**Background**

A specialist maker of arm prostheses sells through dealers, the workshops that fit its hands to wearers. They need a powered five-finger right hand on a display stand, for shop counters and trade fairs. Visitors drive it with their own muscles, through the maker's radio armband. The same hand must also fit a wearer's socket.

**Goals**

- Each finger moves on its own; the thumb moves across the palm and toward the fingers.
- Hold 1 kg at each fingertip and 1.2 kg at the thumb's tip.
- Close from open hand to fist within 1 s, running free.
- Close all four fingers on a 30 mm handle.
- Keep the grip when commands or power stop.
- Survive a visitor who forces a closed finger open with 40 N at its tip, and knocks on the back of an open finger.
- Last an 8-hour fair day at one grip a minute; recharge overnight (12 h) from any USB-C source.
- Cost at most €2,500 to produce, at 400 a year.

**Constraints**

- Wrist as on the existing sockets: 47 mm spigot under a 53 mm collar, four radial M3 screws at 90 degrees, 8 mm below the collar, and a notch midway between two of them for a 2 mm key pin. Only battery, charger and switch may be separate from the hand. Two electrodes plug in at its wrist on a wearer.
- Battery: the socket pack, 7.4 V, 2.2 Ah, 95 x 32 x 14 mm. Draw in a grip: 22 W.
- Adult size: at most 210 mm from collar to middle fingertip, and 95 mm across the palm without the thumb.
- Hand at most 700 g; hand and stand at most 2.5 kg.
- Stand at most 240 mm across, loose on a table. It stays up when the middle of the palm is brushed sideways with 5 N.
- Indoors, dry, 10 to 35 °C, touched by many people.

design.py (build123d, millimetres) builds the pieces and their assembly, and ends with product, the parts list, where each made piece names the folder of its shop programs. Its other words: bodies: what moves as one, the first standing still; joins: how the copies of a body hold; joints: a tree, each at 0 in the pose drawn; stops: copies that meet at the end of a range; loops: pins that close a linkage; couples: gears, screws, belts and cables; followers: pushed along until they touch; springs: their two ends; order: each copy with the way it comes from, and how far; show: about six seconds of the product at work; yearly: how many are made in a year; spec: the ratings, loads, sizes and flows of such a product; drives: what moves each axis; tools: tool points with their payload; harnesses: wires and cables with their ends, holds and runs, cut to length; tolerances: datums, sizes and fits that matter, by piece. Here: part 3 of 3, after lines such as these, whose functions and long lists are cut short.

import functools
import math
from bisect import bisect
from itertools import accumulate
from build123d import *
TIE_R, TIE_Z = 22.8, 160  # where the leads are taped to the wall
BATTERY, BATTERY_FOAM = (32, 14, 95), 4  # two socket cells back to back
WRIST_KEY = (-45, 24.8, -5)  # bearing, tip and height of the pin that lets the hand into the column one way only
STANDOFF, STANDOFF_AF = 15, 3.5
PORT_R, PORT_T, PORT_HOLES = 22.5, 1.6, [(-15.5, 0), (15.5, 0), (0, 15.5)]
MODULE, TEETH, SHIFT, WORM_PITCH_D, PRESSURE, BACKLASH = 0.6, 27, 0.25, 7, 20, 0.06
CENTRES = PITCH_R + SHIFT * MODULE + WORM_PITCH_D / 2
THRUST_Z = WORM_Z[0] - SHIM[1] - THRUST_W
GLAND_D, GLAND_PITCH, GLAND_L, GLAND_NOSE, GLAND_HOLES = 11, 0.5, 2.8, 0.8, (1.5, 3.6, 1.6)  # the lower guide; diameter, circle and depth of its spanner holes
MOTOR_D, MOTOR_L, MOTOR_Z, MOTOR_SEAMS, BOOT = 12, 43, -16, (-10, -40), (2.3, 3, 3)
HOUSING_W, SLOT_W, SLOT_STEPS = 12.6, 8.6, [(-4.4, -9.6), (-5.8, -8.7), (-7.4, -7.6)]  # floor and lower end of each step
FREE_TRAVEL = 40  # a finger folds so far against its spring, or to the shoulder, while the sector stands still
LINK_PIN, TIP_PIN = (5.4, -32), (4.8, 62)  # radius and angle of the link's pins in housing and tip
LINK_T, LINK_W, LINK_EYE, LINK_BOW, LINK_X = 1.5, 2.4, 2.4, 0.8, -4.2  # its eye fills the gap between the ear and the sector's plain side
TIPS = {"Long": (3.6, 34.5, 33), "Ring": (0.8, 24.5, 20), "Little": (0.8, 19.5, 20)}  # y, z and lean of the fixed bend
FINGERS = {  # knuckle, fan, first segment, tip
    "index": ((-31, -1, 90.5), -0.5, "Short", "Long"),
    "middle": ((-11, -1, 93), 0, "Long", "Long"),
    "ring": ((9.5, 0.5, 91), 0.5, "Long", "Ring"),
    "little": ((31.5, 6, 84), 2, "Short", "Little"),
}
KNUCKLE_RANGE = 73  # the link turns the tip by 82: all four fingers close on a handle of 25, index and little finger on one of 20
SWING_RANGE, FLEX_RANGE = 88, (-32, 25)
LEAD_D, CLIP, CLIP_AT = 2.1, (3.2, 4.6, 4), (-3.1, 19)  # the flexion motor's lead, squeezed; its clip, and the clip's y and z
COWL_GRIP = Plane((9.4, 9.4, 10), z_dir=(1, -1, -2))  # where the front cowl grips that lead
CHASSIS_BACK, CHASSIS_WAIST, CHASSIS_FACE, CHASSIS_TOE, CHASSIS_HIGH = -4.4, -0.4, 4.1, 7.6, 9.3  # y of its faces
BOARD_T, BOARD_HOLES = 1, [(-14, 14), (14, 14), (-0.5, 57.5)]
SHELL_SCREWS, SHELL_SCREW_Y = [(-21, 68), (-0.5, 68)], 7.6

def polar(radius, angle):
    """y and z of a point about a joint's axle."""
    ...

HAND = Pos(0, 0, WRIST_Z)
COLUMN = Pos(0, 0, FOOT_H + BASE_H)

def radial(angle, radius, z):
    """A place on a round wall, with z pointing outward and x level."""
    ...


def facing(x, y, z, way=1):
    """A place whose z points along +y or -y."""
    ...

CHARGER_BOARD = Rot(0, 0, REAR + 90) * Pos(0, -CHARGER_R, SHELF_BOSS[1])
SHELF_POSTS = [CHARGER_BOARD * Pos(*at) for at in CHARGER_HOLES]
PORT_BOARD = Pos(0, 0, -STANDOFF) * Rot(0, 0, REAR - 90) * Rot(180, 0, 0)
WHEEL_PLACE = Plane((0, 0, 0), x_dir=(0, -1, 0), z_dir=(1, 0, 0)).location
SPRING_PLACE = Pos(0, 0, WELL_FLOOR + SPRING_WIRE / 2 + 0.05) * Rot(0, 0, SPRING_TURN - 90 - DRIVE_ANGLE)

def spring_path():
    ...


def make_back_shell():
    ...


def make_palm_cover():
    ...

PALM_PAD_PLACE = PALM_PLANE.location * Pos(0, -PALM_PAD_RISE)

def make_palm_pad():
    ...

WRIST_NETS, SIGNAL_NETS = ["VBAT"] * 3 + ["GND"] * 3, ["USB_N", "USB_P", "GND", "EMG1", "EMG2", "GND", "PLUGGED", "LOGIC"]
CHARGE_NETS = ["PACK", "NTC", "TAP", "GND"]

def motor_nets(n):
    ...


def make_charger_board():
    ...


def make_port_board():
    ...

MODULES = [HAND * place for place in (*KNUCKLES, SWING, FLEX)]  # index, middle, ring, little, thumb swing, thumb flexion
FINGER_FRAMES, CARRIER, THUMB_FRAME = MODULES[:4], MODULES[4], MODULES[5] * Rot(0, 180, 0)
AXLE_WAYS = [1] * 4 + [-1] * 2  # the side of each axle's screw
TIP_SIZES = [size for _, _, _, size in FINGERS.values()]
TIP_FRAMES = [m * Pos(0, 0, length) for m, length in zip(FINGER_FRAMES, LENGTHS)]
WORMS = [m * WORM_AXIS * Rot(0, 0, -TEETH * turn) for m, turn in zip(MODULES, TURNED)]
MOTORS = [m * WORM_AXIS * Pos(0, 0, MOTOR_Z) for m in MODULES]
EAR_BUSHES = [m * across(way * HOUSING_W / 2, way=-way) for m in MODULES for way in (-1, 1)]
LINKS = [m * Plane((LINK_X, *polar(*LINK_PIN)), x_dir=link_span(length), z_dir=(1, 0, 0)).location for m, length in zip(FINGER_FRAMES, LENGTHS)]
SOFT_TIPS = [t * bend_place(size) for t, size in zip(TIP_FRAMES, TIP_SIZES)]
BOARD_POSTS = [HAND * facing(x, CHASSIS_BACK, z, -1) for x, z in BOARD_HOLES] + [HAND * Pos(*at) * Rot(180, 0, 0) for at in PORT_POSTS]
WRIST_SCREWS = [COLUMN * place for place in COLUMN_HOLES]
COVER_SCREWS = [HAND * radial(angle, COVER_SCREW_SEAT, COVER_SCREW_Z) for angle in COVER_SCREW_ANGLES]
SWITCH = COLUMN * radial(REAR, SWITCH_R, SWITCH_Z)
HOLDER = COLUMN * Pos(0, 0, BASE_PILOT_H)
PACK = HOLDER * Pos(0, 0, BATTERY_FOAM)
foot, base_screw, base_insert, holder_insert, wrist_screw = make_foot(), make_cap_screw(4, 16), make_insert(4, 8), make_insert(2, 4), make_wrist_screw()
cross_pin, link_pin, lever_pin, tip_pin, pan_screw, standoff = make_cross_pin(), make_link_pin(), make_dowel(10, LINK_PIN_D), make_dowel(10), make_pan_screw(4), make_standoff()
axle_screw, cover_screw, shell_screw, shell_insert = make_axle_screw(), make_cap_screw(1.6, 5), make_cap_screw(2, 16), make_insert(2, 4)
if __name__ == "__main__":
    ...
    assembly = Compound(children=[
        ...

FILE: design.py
        HAND * PORT_BOARD * make_port_board(),  # Port board-1
        *[place * standoff for place in BOARD_POSTS],  # Standoff
        *[place * Pos(0, 0, STANDOFF + t) * pan_screw for place, t in zip(BOARD_POSTS, [BOARD_T] * 3 + [PORT_T] * 3)],  # Board screw
        HOLDER * CHARGER_BOARD * make_charger_board(),  # Charger board-1
        *[HOLDER * place * holder_insert for place in SHELF_POSTS],  # Holder insert
        *[HOLDER * place * Pos(0, 0, PORT_T) * pan_screw for place in SHELF_POSTS],  # Board screw
        HAND * make_back_shell(),  # Back shell-1
        HAND * make_palm_cover(),  # Palm cover-1
        HAND * PALM_PAD_PLACE * make_palm_pad(),  # Palm pad-1
        *[place * cover_screw for place in COVER_SCREWS],  # Cover screw
        *[HAND * facing(x, CHASSIS_BACK, z) * shell_insert for x, z in SHELL_SCREWS],  # Shell insert
        *[HAND * facing(x, SHELL_SCREW_Y, z) * shell_screw for x, z in SHELL_SCREWS],  # Shell screw
    ])


# ================================================================ the product
def point(place, x=0, y=0, z=0):
    return [round(v, 3) for v in (place * Pos(x, y, z)).position]


def way(place, x, y, z):
    return [round(v, 5) for v in ((place * Pos(x, y, z)).position - place.position).normalized()]


def copies(name, numbers):
    return [f"{name}-{n}" for n in numbers]


def put(names, place=None, direction=(0, 0, 1), travel=20):
    step = {"put": [names] if isinstance(names, str) else names}
    return step if place is None else {**step, "from": way(place, *direction), "travel": travel}


def sized(kind, k):
    """The copy of a piece that comes in several lengths, in finger k."""
    sizes = TIP_SIZES if kind == "core" else [size for _, _, size, _ in FINGERS.values()]
    return f"{sizes[k]} {kind}-{sizes[:k + 1].count(sizes[k])}"


AXES = [f"{name} knuckle" for name in FINGERS] + ["thumb swing", "thumb flexion"]
HOUSING_BODIES, FORK_BODIES = ["palm"] * 5 + ["thumb"], [f"{name} segment" for name in FINGERS] + ["thumb carrier"] * 2
FORKS = [sized("segment", k) for k in range(4)] + ["Thumb carrier-1"] * 2
WHEEL_BODIES = [f"{name} sector" for name in FINGERS] + FORK_BODIES[4:]
HOUSINGS = copies("Knuckle housing", range(1, 5)) + copies("Thumb housing", (1, 2))
WHEEL_COPIES = copies("Finger sector", range(1, 5)) + copies("Thumb wheel", (1, 2))

bodies = {name: [] for name in ("palm", *WHEEL_BODIES, *FORK_BODIES, "thumb")}
bodies["thumb carrier"] += ["Thumb carrier-1", "Front cowl-1", "Rear cowl-1", "Cowl screw-1", "Cowl screw-2"]
bodies["thumb"] += ["Thumb shell-1", "Thumb tip-1", "Lead clip-1", "Housing screw-11", "Housing screw-12"]
joins = [*([name, "Base-1", "glue"] for name in [*copies("Foot", range(1, 7)), "Battery pad-1"]),
         # the knurled inserts are melted in
         *([name, "Column-1", "press"] for name in copies("Column insert", range(1, 5))),
         *([name, "Battery holder-1", "press"] for name in copies("Holder insert", (1, 2))),
         *([name, "Back shell-1", "press"] for name in copies("Shell insert", (1, 2))),
         *([name, "Wrist ring-1", "press"] for name in [*copies("Frame dowel", (1, 2, 3)), "Wrist key pin-1"]),
         ["Power switch-1", "Column-1", "snap"],
         ["Palm pad-1", "Palm cover-1", "glue"], ["Lead clip-1", HOUSINGS[5], "glue"], ["Thumb tip-1", "Thumb shell-1", "snap"]]
joints, couples, drives, loops, springs, stops, followers, order = ([] for _ in range(8))

for k, (name, m) in enumerate(zip(AXES, MODULES)):
    n, sides, rotor = k + 1, (2 * k + 1, 2 * k + 2), f"{name} worm"
    held, fork = HOUSING_BODIES[k], FORK_BODIES[k]
    bodies[held] += [HOUSINGS[k], f"Gearmotor-{n}", f"Motor set screw-{n}", f"Upper thrust guide-{n}", f"Lower thrust guide-{n}", f"Thrust bearing-{n}", *copies("Knuckle bush", sides)]
    bodies[WHEEL_BODIES[k]] += [WHEEL_COPIES[k]]
    bodies[fork] += [f"Cross pin-{n}", f"Knuckle axle-{n}", *copies("Axle screw", (n, n + 10))]
    bodies[rotor] = [f"Worm-{n}", f"Gearmotor shaft-{n}", f"Worm shim-{n}", f"Thrust race-{n}"]
    joins += [[part, HOUSINGS[k], "press"] for part in [f"Upper thrust guide-{n}", *copies("Knuckle bush", sides)]]
    joins += [[part, FORKS[k], "press"] for part in (f"Cross pin-{n}", f"Knuckle axle-{n}")]
    if held == "thumb":  # here the housing walks round its wheel
        joints.append({"name": name, "type": "hinge", "on": fork, "moves": held, "at": point(m), "axis": way(m, 1, 0, 0), "range": list(FLEX_RANGE)})
    else:
        joints.append({"name": name, "type": "hinge", "on": held, "moves": WHEEL_BODIES[k], "at": point(m), "axis": way(m, -1, 0, 0), "range": [0, KNUCKLE_RANGE if k < 4 else SWING_RANGE]})
    joints.append({"name": rotor, "type": "hinge", "on": held, "moves": rotor, "at": point(WORMS[k]), "axis": way(m, 0, 0, 1)})
    couples.append({"follows": rotor, "drive": name, "ratio": -TEETH, "between": [f"Worm-{n}", WHEEL_COPIES[k]]})
    # Mesh, guides and bushes are packed with PTFE grease, NLGI 2. Friction of 0.07 on the polished thread and in the journals, with the gripping thrust on balls,
    # leaves the worm stage 46%; at rest, at 0.1 and more, it locks without a brake. 14,500 rpm / 945 = 92 deg/s while a digit runs free.
    # The 30 mm motor gives 4 mN m at 0.84 A without end: x 35 x 81% x 27 x 46% = 1.4 N m, or 11 N on the longest finger's 123 mm lever, link included.
    rated, peak = (1.4, 1.57) if k < 4 else (1.1, 1.24)
    drives.append({"joint": name, "by": [f"Gearmotor-{n}", f"Gearmotor shaft-{n}"], "rated": rated, "peak": peak, "speed": 92})
    order.append({"group": f"{name} spindle", "steps": [
        put(f"Worm-{n}"),
        put(f"Worm shim-{n}", m, (0, 0, -1), 10),
        put([f"Thrust race-{n}", f"Thrust bearing-{n}"], m, (0, 0, -1), 10)]})
    order.append({"group": f"{name} drive", "steps": [
        put(HOUSINGS[k]),
        *(put(f"Knuckle bush-{r}", EAR_BUSHES[r - 1], (0, 0, -1), 8) for r in sides),
        put(f"Upper thrust guide-{n}", m, (0, 0, -1), 36),
        put(f"@{name} spindle", m, (0, 0, -1), 36),
        put(f"Lower thrust guide-{n}", m, (0, 0, -1), 26),
        put([f"Gearmotor-{n}", f"Gearmotor shaft-{n}"], m, (0, 0, -1), 26),
        put(f"Motor set screw-{n}", m, (0, 1, 0), 16)]})


def pin_fork(k):
    """The steps that hang a fork on module k."""
    m, side, n = MODULES[k], AXLE_WAYS[k], k + 1
    return [put(f"Knuckle axle-{n}", m, (-side, 0, 0), 25), put(f"Axle screw-{n}", m, (side, 0, 0), 10),
            put(f"Cross pin-{n}", m, (1, 0, 0), 25), put(f"Axle screw-{n + 10}", m, (-1, 0, 0), 10)]


for k, (name, m, t) in enumerate(zip(FINGERS, FINGER_FRAMES, TIP_FRAMES)):
    n, axis = k + 1, way(m, -1, 0, 0)
    core, rod_copy, pad_copy, skin = *(sized(kind, k) for kind in ("core", "link", "pad")), f"Soft tip-{n}"
    link_end, core_pins = f"Lever pin-{n}", copies("Tip pin", (2 * k + 1, 2 * k + 2))
    bodies[f"{name} segment"] += [FORKS[k], pad_copy, f"Middle axle-{n}", f"Axle screw-{n + 6}"]
    bodies[f"{name} sector"] += [f"Finger spring-{n}"]
    bodies[f"{name} tip"] = [core, skin, f"Tip lever-{n}", f"Tip bush-{n}", link_end, *core_pins]
    bodies[f"{name} link"] = [rod_copy]
    joins += [[skin, core, "snap"], [pad_copy, FORKS[k], "glue"], [f"Link pin-{n}", HOUSINGS[k], "press"], [f"Middle axle-{n}", FORKS[k], "press"],
              *([part, f"Tip lever-{n}", "press"] for part in (f"Tip bush-{n}", link_end, *core_pins))]
    coil, (anchor, *_, hook) = m * WHEEL_PLACE * SPRING_PLACE, spring_path()
    springs.append({"copy": f"Finger spring-{n}", "from": [f"{name} sector", point(coil, *anchor @ 0)], "to": [f"{name} segment", point(coil, *hook @ 1)]})
    followers.append({"joint": f"{name} fold", "between": [f"Cross pin-{n}", WHEEL_COPIES[k]], "toward": -1})
    stops += [{"joint": f"{name} fold", "at": at, "between": [f"Cross pin-{n}", WHEEL_COPIES[k]]} for at in (0, FREE_TRAVEL)]
    joints += [{"name": f"{name} fold", "type": "hinge", "on": f"{name} sector", "moves": f"{name} segment", "at": point(m), "axis": axis, "range": [0, FREE_TRAVEL]},
               {"name": f"{name} middle joint", "type": "hinge", "on": f"{name} segment", "moves": f"{name} tip", "at": point(t), "axis": axis},
               {"name": f"{name} link", "type": "hinge", "on": "palm", "moves": f"{name} link", "at": point(LINKS[k], z=LINK_T / 2), "axis": axis}]
    loops.append({"between": [f"{name} link", f"{name} tip"], "at": point(t, LINK_X + LINK_T / 2, *polar(*TIP_PIN)), "axis": axis})
    order += [{"group": f"{name} tip", "steps": [
                  put(core),
                  put(skin, SOFT_TIPS[k]),
                  put(f"Tip lever-{n}", m, (0, 0, -1), 22),
                  put([f"Tip bush-{n}", *core_pins], m, (-1, 0, 0), 16)]},
              {"group": f"{name} sector", "steps": [put(WHEEL_COPIES[k]), put(f"Finger spring-{n}", m, (1, 0, 0), 6)]},
              {"group": f"{name} finger", "steps": [
                  put(f"@{AXES[k]} drive"),
                  put(f"@{name} sector", m, (0, 1, 0)),
                  put(rod_copy, m, (0, 1, 0)),
                  put(f"Link pin-{n}", m, (-1, 0, 0), 8),
                  put(f"@{name} tip", m, (0, -0.3, 1)),
                  put(link_end, m, (-1, 0, 0), 16),
                  put(FORKS[k], m, (0, -1, 0), 30),
                  *pin_fork(k),
                  put(f"Middle axle-{n}", m, (-1, 0, 0), 22),
                  put(f"Axle screw-{n + 6}", m, (1, 0, 0), 10),
                  put(pad_copy, m, (0, 1, 0), 8)]}]

PALMWARD, BACKWARD, BELOW = (0, 1, 0), (0, -1, 0), (0, 0, -1)
order += [  # lower guides, standoffs, and the set, frame and housing screws go in with removable threadlocker
    {"group": "flexion unit", "steps": [put("@thumb flexion drive"), put("Thumb wheel-2", MODULES[5], PALMWARD)]},
    {"group": "thumb unit", "steps": [
        put("@thumb swing drive"),
        put("Thumb wheel-1", CARRIER, PALMWARD),
        put("Thumb carrier-1", CARRIER),
        *pin_fork(4),
        put("@flexion unit", CARRIER, travel=25),
        *pin_fork(5),
        put("Rear cowl-1", CARRIER, BACKWARD),
        put("Cowl screw-2", CARRIER, BACKWARD),
        put("Thumb bracket-1", HAND, PALMWARD),
        put(copies("Housing screw", (9, 10)), HAND, PALMWARD)]},
    {"group": "thumb cover", "steps": [put("Thumb shell-1"), put("Thumb tip-1", THUMB_FRAME)]},
    {"group": "controller", "steps": [put("Control board-1")]},
    {"group": "port", "steps": [put("Port board-1")]},
    {"group": "back", "steps": [put("Back shell-1"), put(copies("Shell insert", (1, 2)), HAND, PALMWARD, 40)]},
    {"group": "hand", "steps": [
        put("Wrist ring-1"),
        put("Wrist key pin-1", radial(*WRIST_KEY), travel=8),
        put(copies("Frame dowel", (1, 2, 3)), HAND),
        put("Chassis-1", HAND),
        put(copies("Frame screw", (1, 2)), HAND, BELOW, 30),
        *(step for k, name in enumerate(FINGERS) for step in (put(f"@{name} finger", HAND, BACKWARD, 30), put(copies("Housing screw", (2 * k + 1, 2 * k + 2)), HAND, PALMWARD))),
        put(copies("Standoff", (4, 5, 6)), HAND, BELOW),
        put("@port", HAND, BELOW),
        put(copies("Board screw", (4, 5, 6)), HAND, BELOW),
        put(copies("Standoff", (1, 2, 3)), HAND, BACKWARD, 30),
        put("@controller", HAND, BACKWARD),
        put(copies("Board screw", (1, 2, 3)), HAND, BACKWARD),
        put("@thumb unit") | {"path": [[0, 0, 4], [0, 50, 0]]},
        put("Frame screw-3", HAND, BELOW, 35),
        put("Lead clip-1", HAND, PALMWARD),
        put("@thumb cover", THUMB_FRAME, travel=60),
        put(copies("Housing screw", (11, 12)), THUMB_FRAME, PALMWARD, 9),
        put("Front cowl-1", HAND, PALMWARD),
        put("Cowl screw-1", HAND, PALMWARD),
        put("@back", HAND, BACKWARD, 40),
        put("Palm cover-1", HAND, PALMWARD, 40),
        put(copies("Shell screw", (1, 2)), HAND, PALMWARD, 30),
        *(put(f"Cover screw-{k + 1}", place, travel=12) for k, place in enumerate(COVER_SCREWS)),
        put("Palm pad-1", HAND, PALMWARD)]},
    {"group": "column", "steps": [
        put("Column-1"),
        put(copies("Column insert", range(1, 5)), HAND, BELOW),
        put("Power switch-1", SWITCH, travel=25)]},
    {"group": "holder", "steps": [
        put("Battery holder-1"),
        put(copies("Holder insert", (1, 2)), HAND),
        put("Charger board-1", HAND),
        put(copies("Board screw", (7, 8)), HAND)]},
    put("Base-1"),
    put("Battery pad-1", HAND),
    put("Battery-1", HAND),
    put("@holder", HAND, travel=105),
    put(copies("Holder screw", (1, 2)), HAND, travel=105),
    put("@column", HAND, travel=110),
    put(copies("Column screw", range(1, 5)), HAND, BELOW, 30),
    put(copies("Foot", range(1, 7)), HAND, BELOW),
    put("@hand", HAND, travel=35),
    *(put(f"Wrist screw-{k + 1}", place, travel=12) for k, place in enumerate(WRIST_SCREWS)),
]

# Rails. PACK: 7.4 V from the battery, through 10 A plugs, the 6.3 A fuse and the power switch, which stops all drives, to VBAT.
# VBAT: 3 A in a grip, up to 5.4 A with all six bridges at their limit, and next to nothing while the worms hold; it crosses the wrist on three 2 A contacts a pole.
# VBUS: 5 V from the USB-C inlet of the charger board: 0.5 A, or 1.45 A from a 3 A source. Through the charging lead it fills the pack to 8.4 V, balances its cells and watches its thermistor.
# LOGIC: 0.1 A from VBAT, through a 0.5 A fuse and the signal lead.
# +3V3: from LOGIC by the control board's regulator, for the controller, the radio and the six encoders.
# After switching on, each drive opens at 0.3 A until it stalls on metal: a finger on its sector's lug, the thumb on a shoulder of its housings.
# Gearmotor n and its encoder: one six-wire lead to Jn, on the control board's outer face; bridges U2 (1, 2), U3 (6, 5) and U4 (4, 3).
# In a wearer's socket two electrodes plug into J5 of the port board; on the stand it stays free.
LEAD_WAYS = [  # free lengths, and where the fitter leads each gearmotor's wires
    [21, point(HAND, -23.5, -15, 42)],
    [37, point(HAND, -9, -13, 29), point(HAND, -22, -15, 29)],
    [24, point(HAND, 21, -14, 43)],
    [33, point(HAND, 35, -13, 34), point(HAND, 28, -19, 33)],
    [68, point(HAND, 18, 4, 38), point(HAND, 11, -2.5, 30), point(HAND, 16, -9, 24), point(HAND, 24, -17, 23)],
    [18, "tape", 22, "housing", 34, point(THUMB_FRAME, -10.3, 0, 2), "carrier", 57, point(CARRIER, 10.3), point(HAND, -15, 2, 38), point(HAND, -15, -2, 32), "palm", 25, point(HAND, -25, -15, 21)],
]
LEAD_EXITS = [1, -1, 1, 1, 1, 1]  # out of its boot toward the gearhead, or away from it
LEAD_HOLDS = [{}] * 5 + [
    {"tape": {"by": "tape", "on": "Gearmotor-6", "at": point(THUMB_FRAME, -6.6, -9, 39), "along": way(THUMB_FRAME, 0, 0.15, -1)},
     "housing": {"by": "Lead clip-1", "after": "Lead clip-1", "at": point(THUMB_FRAME, -(HOUSING_W + LEAD_D) / 2 - 0.05, *CLIP_AT), "along": way(THUMB_FRAME, 0, 0, -1)},
     "carrier": {"by": "Front cowl-1", "after": "Front cowl-1", "at": point(CARRIER, *COWL_GRIP.origin), "along": way(CARRIER, *COWL_GRIP.z_dir)},
     "palm": {"tie": "Chassis-1", "at": point(HAND, -17, -9.2, 24), "along": way(HAND, -0.25, -0.35, -0.9)}}]
LEAD_WIRES = [("AWG30 silicone red", 0.95), ("AWG30 silicone black", 0.95), ("AWG32 silicone orange", 0.01), ("AWG32 silicone brown", 0.01), ("AWG32 silicone yellow", 0.001), ("AWG32 silicone white", 0.001)]
harnesses = [
    {"name": f"{name.capitalize()} lead", "after": "Frame screw-3" if n > 4 else "Board screw-3",
     "ends": {"motor": {"on": f"Gearmotor-{n}", "by": "lead", "at": point(place, (MOTOR_D + BOOT[0]) / 2, 0, BOOT[2] * (out > 0) - MOTOR_L), "out": way(place, 0, 0, out), "row": way(place, 0, 1, 0), "pitch": 0.5},
              "plug": {"board": "Control board-1", "ref": f"J{n}", "keyed": "each lead is cut to reach its own socket, and is numbered"}},
     "holds": LEAD_HOLDS[n - 1],
     "runs": [["motor", *LEAD_WAYS[n - 1], "plug"]],
     "wires": [[net, f"motor.{pin}", f"plug.{pin}", *wire] for pin, (net, wire) in enumerate(zip(motor_nets(n), LEAD_WIRES), 1)]}
    for n, (name, place, out) in enumerate(zip(AXES, MOTORS, LEAD_EXITS), 1)]
harnesses += [
    {"name": "Wrist lead", "after": "Port board-1",
     "ends": {"port": {"board": "Port board-1", "ref": "J3"}, "control": {"board": "Control board-1", "ref": "J7", "after": "Board screw-3"}},
     "runs": [["port", 32, point(HAND, 0, 0, 8), "control"]],
     "wires": [[net, f"port.{pin}", f"control.{pin}", f"AWG26 silicone {'black' if net == 'GND' else 'red'}", 1.8] for pin, net in enumerate(WRIST_NETS, 1)]},
    {"name": "Signal lead", "after": "Port board-1",
     "ends": {"port": {"board": "Port board-1", "ref": "J6"}, "control": {"board": "Control board-1", "ref": "J8", "after": "Board screw-3"}},
     "runs": [{"via": ["port", 50, point(HAND, -4, 3.5, 6), point(HAND, -3, -2, 20), "control"], "cover": "twisted"}],
     "wires": [[net, f"port.{pin}", f"control.{pin}", f"AWG30 silicone {colour}", 0.1 if net == "LOGIC" else 0.01]
               for pin, (net, colour) in enumerate(zip(SIGNAL_NETS, ("white", "green", "black", "yellow", "blue", "black", "violet", "red")), 1)]},
    {"name": "Battery lead", "after": "@holder",
     "ends": {"pack": {"on": "Battery-1", "by": "lead", "at": point(PACK, 5, 0, BATTERY[2]), "out": [0, 0, 1], "row": [1, 0, 0], "pitch": 2},
              "port": {"board": "Port board-1", "ref": "J1"}},
     "holds": {"tape": {"by": "tape", "on": "Column-1", "at": point(COLUMN, TIE_R, 0, TIE_Z), "along": [0, 0, 1], "after": "@column"}},
     "runs": [["pack", 67, "tape", 100, point(COLUMN, 6, -16, 178), point(COLUMN, -10, -8, 180), point(COLUMN, 6, 0, 190), "port"]],
     "wires": [["PACK", "pack.1", "port.1", "AWG20 silicone red", 5.4], ["GND", "pack.2", "port.3", "AWG20 silicone black", 5.4]]},
    {"name": "Charging lead", "after": "Holder screw-2",
     "ends": {"pack": {"on": "Battery-1", "by": "lead", "at": point(PACK, -5, 0, BATTERY[2]), "out": [0, 0, 1], "row": [1, 0, 0], "pitch": 1.8},
              "charger": {"board": "Charger board-1", "ref": "J2"}},
     "runs": [["pack", 138, point(COLUMN, -5, 9, 118), point(COLUMN, -4, 19, 100), point(COLUMN, -5, 24, 55), "charger"]],
     "wires": [[net, f"pack.{pin}", f"charger.{pin}", f"AWG26 silicone {colour}", amps]
               for pin, (net, colour, amps) in enumerate(zip(CHARGE_NETS, ("red", "white", "blue", "black"), (1, 0.001, 0.05, 1)), 1)]},
    {"name": "Switch lead", "after": "Power switch-1",
     "ends": {"switch": {"on": "Power switch-1", "by": "solder", "at": point(SWITCH, z=-17.1), "out": way(SWITCH, 0, 0, -1), "row": way(SWITCH, 1, 0, 0), "pitch": 7},
              "port": {"board": "Port board-1", "ref": "J2"}},
     "holds": {"tape": {"by": "tape", "on": "Column-1", "at": point(COLUMN, -TIE_R, 0, TIE_Z), "along": [0, 0, 1]}},
     "runs": [{"via": ["switch", 150, point(COLUMN, -13, 15, 60), point(COLUMN, -16, 13, 110), "tape", 100, point(COLUMN, -8, 14, 186), point(COLUMN, 8, 6, 176), "port"], "cover": "twisted"}],
     "wires": [["FUSED", "switch.1", "port.1", "AWG20 silicone red", 5.4], ["VBAT", "switch.2", "port.2", "AWG20 silicone orange", 5.4]]},
]


def made(name, material, finish, **more):
    return {name: {"folder": name.lower().replace(" ", "_"), "material": material, "finish": finish, **more}}


def gland_thread(male, y):
    return [{"male": male, "d": GLAND_D, "pitch": GLAND_PITCH, "from": [0, y, THRUST_Z - GLAND_L], "to": [0, y, THRUST_Z - GLAND_NOSE]}]


SHELL_GREY, TIP_GREY, STAND_GREY = "#4b4e4f plastic", "#434547 rubber", "#25282e paint"
GEARMOTOR = "coreless DC gear motor 12 mm 7.4 V 4 W 14,500 rpm, motor 30 long, 4 mN m continuous, 35:1 in two stages, with Hall feedback"
BEARING = "thrust ball bearing F4-9M 4x9x4"

product = {
    "name": "Five-finger myoelectric hand on its stand",
    "yearly": 400,
    "pieces": {
        **made("Base", "aluminium 6061-T6", STAND_GREY),
        **made("Column", "ABS", STAND_GREY),
        **made("Battery holder", "PA12", "white plastic"),
        **made("Battery pad", "foam", "black foam"),
        **made("Wrist ring", "aluminium 6061-T6", "aluminium"),
        **made("Chassis", "aluminium 7075-T6", "aluminium"),
        **made("Thumb bracket", "aluminium 7075-T6", "aluminium"),
        **made("Knuckle housing", "aluminium 7075-T6", "#55585e anodised aluminium", threads=gland_thread(False, -CENTRES)),
        **made("Thumb housing", "aluminium 7075-T6", "#55585e anodised aluminium", threads=gland_thread(False, -CENTRES)),
        **made("Knuckle bush", "phosphor bronze", "bronze"),
        **made("Worm", "alloy steel 42CrMo4", "steel"),
        **made("Upper thrust guide", "phosphor bronze", "bronze"),
        **made("Lower thrust guide", "phosphor bronze", "bronze", threads=gland_thread(True, 0)),
        **made("Finger sector", "phosphor bronze", "bronze"),
        **made("Thumb wheel", "phosphor bronze", "bronze"),
        **made("Knuckle axle", "stainless steel 420", "stainless steel"),
        **made("Middle axle", "stainless steel 420", "stainless steel"),
        **made("Cross pin", "stainless steel 420", "stainless steel"),
        **made("Link pin", "stainless steel 420", "stainless steel"),
        **made("Finger spring", "spring steel", "blackened steel", flexible=True),
        **made("Long segment", "aluminium 7075-T6", "aluminium"),
        **made("Short segment", "aluminium 7075-T6", "aluminium"),
        **made("Long pad", "rubber NBR", TIP_GREY),
        **made("Short pad", "rubber NBR", TIP_GREY),
        **made("Long link", "stainless spring steel 301", "stainless steel"),
        **made("Short link", "stainless spring steel 301", "stainless steel"),
        **made("Tip bush", "phosphor bronze", "bronze"),
        **made("Tip lever", "stainless spring steel 301", "stainless steel"),
        **made("Long core", "PA12", SHELL_GREY),
        **made("Ring core", "PA12", SHELL_GREY),
        **made("Little core", "PA12", SHELL_GREY),
        **made("Soft tip", "silicone", TIP_GREY),
        **made("Thumb carrier", "aluminium 7075-T6", "aluminium"),
        **made("Front cowl", "PA12", SHELL_GREY),
        **made("Rear cowl", "PA12", SHELL_GREY),
        **made("Lead clip", "PA12", "white plastic"),
        **made("Thumb shell", "PA12", SHELL_GREY),
        **made("Thumb tip", "silicone", TIP_GREY),
        **made("Control board", "FR4", "green"),
        **made("Port board", "FR4", "green"),
        **made("Charger board", "FR4", "green"),
        **made("Back shell", "PC-ABS", SHELL_GREY),
        **made("Palm cover", "PC-ABS", SHELL_GREY),
        **made("Palm pad", "rubber NBR", TIP_GREY),
        "Gearmotor": {"bought": GEARMOTOR, "finish": "steel", "material": "steel", "grams": 26},
        "Gearmotor shaft": {"bought": GEARMOTOR, "finish": "steel", "material": "steel", "grams": 0.3},
        "Thrust bearing": {"bought": BEARING, "finish": "steel", "material": "steel", "grams": 0.7},
        "Thrust race": {"bought": BEARING, "finish": "steel", "material": "steel", "grams": 0.4},
        "Worm shim": {"bought": "shim washer DIN 988 4x8x0.2", "finish": "steel", "material": "steel"},
        "Motor set screw": {"bought": "ISO4026 M2.5x6"},
        "Battery": {"bought": "lithium polymer battery pack 2S 7.4 V 2200 mAh with protection, and a charging lead with centre tap and thermistor", "finish": "#b8bcc4 plastic", "material": "plastic", "grams": 88},
        "Power switch": {"bought": "SWITCH rocker"},
        "Standoff": {"bought": "hexagon spacer M2 x 15, male and female", "finish": "brass", "material": "brass", "grams": 1.2,
                     "threads": [{"male": True, "d": 2, "pitch": 0.4, "from": [0, 0, 0], "to": [0, 0, -3]},
                                 {"male": False, "d": 2, "pitch": 0.4, "from": [0, 0, STANDOFF], "to": [0, 0, STANDOFF - 5]}]},
        "Foot": {"bought": "FOOT 20x2"},
        "Column insert": {"bought": "INSERT M4x8"},
        "Column screw": {"bought": "ISO4762 M4x16"},
        "Holder screw": {"bought": "ISO4762 M3x8"},
        "Holder insert": {"bought": "INSERT M2x4"},
        "Wrist screw": {"bought": "ISO7380 M3x8", "finish": "stainless steel"},
        "Frame screw": {"bought": "ISO4762 M3x12"},
        "Frame dowel": {"bought": "ISO2338 2x10"},
        "Housing screw": {"bought": "ISO10642 M2.5x8"},
        "Lever pin": {"bought": "hardened dowel pin ISO 8734 2.5 x 10, 60 HRC", "finish": "steel", "material": "bearing steel 100Cr6", "grams": 0.4},
        "Wrist key pin": {"bought": "ISO2338 2x6"},
        "Tip pin": {"bought": "ISO2338 2x10", "finish": "blackened steel"},
        "Axle screw": {"bought": "wafer head screw M1.6 x 3, head 4.5, with nylon locking patch", "finish": "stainless steel", "material": "stainless steel",
                       "threads": [{"male": True, "d": 1.6, "pitch": 0.35, "from": [0, 0, 0], "to": [0, 0, -3]}]},
        "Board screw": {"bought": "ISO7045 M2x4"},
        "Cowl screw": {"bought": "ISO10642 M2x8", "finish": "blackened steel"},
        "Cover screw": {"bought": "ISO4762 M1.6x5", "finish": "blackened steel"},
        "Shell insert": {"bought": "INSERT M2x4"},
        "Shell screw": {"bought": "ISO4762 M2x16", "finish": "blackened steel"},
    },
    "tolerances": {"together": [["Tip lever", f"{size} core"] for size in TIPS]},
    "bodies": bodies,
    "joins": joins,
    "joints": joints,
    "springs": springs,
    "stops": stops,
    "followers": followers,
    "loops": loops,
    "couples": couples,
    "drives": drives,
    "tools": [*({"on": f"Soft tip-{k + 1}", "at": point(SOFT_TIPS[k], 0, 6, 10), "payload_kg": 1} for k in range(4)),
              {"on": "Thumb tip-1", "at": point(THUMB_FRAME, 0, -2, 70), "payload_kg": 1.2}],
    "harnesses": harnesses,
    "order": order,
    "show": [
        {"move": {"thumb swing": 55}, "seconds": 0.7},
        {"move": {**dict.fromkeys(AXES[:4], 45), "thumb flexion": 10}, "seconds": 0.8},
        {"move": {**dict.fromkeys(AXES[:4], 0), "thumb swing": 79, "thumb flexion": -10}, "seconds": 0.8},
        {"move": {"index knuckle": 43, "thumb flexion": 8}, "seconds": 0.8},
        {"move": {"index knuckle": 0, "thumb flexion": -10}, "seconds": 0.6},
        {"move": {**dict.fromkeys(AXES[1:4], KNUCKLE_RANGE), "thumb swing": 60, "thumb flexion": 0}, "seconds": 0.9},
        {"move": {"thumb flexion": FLEX_RANGE[1]}, "seconds": 0.5},
        {"move": dict.fromkeys(AXES, 0), "seconds": 1},
    ],
    "spec": {"grams": 2040, "volts": 7.4, "watts": 22},
}
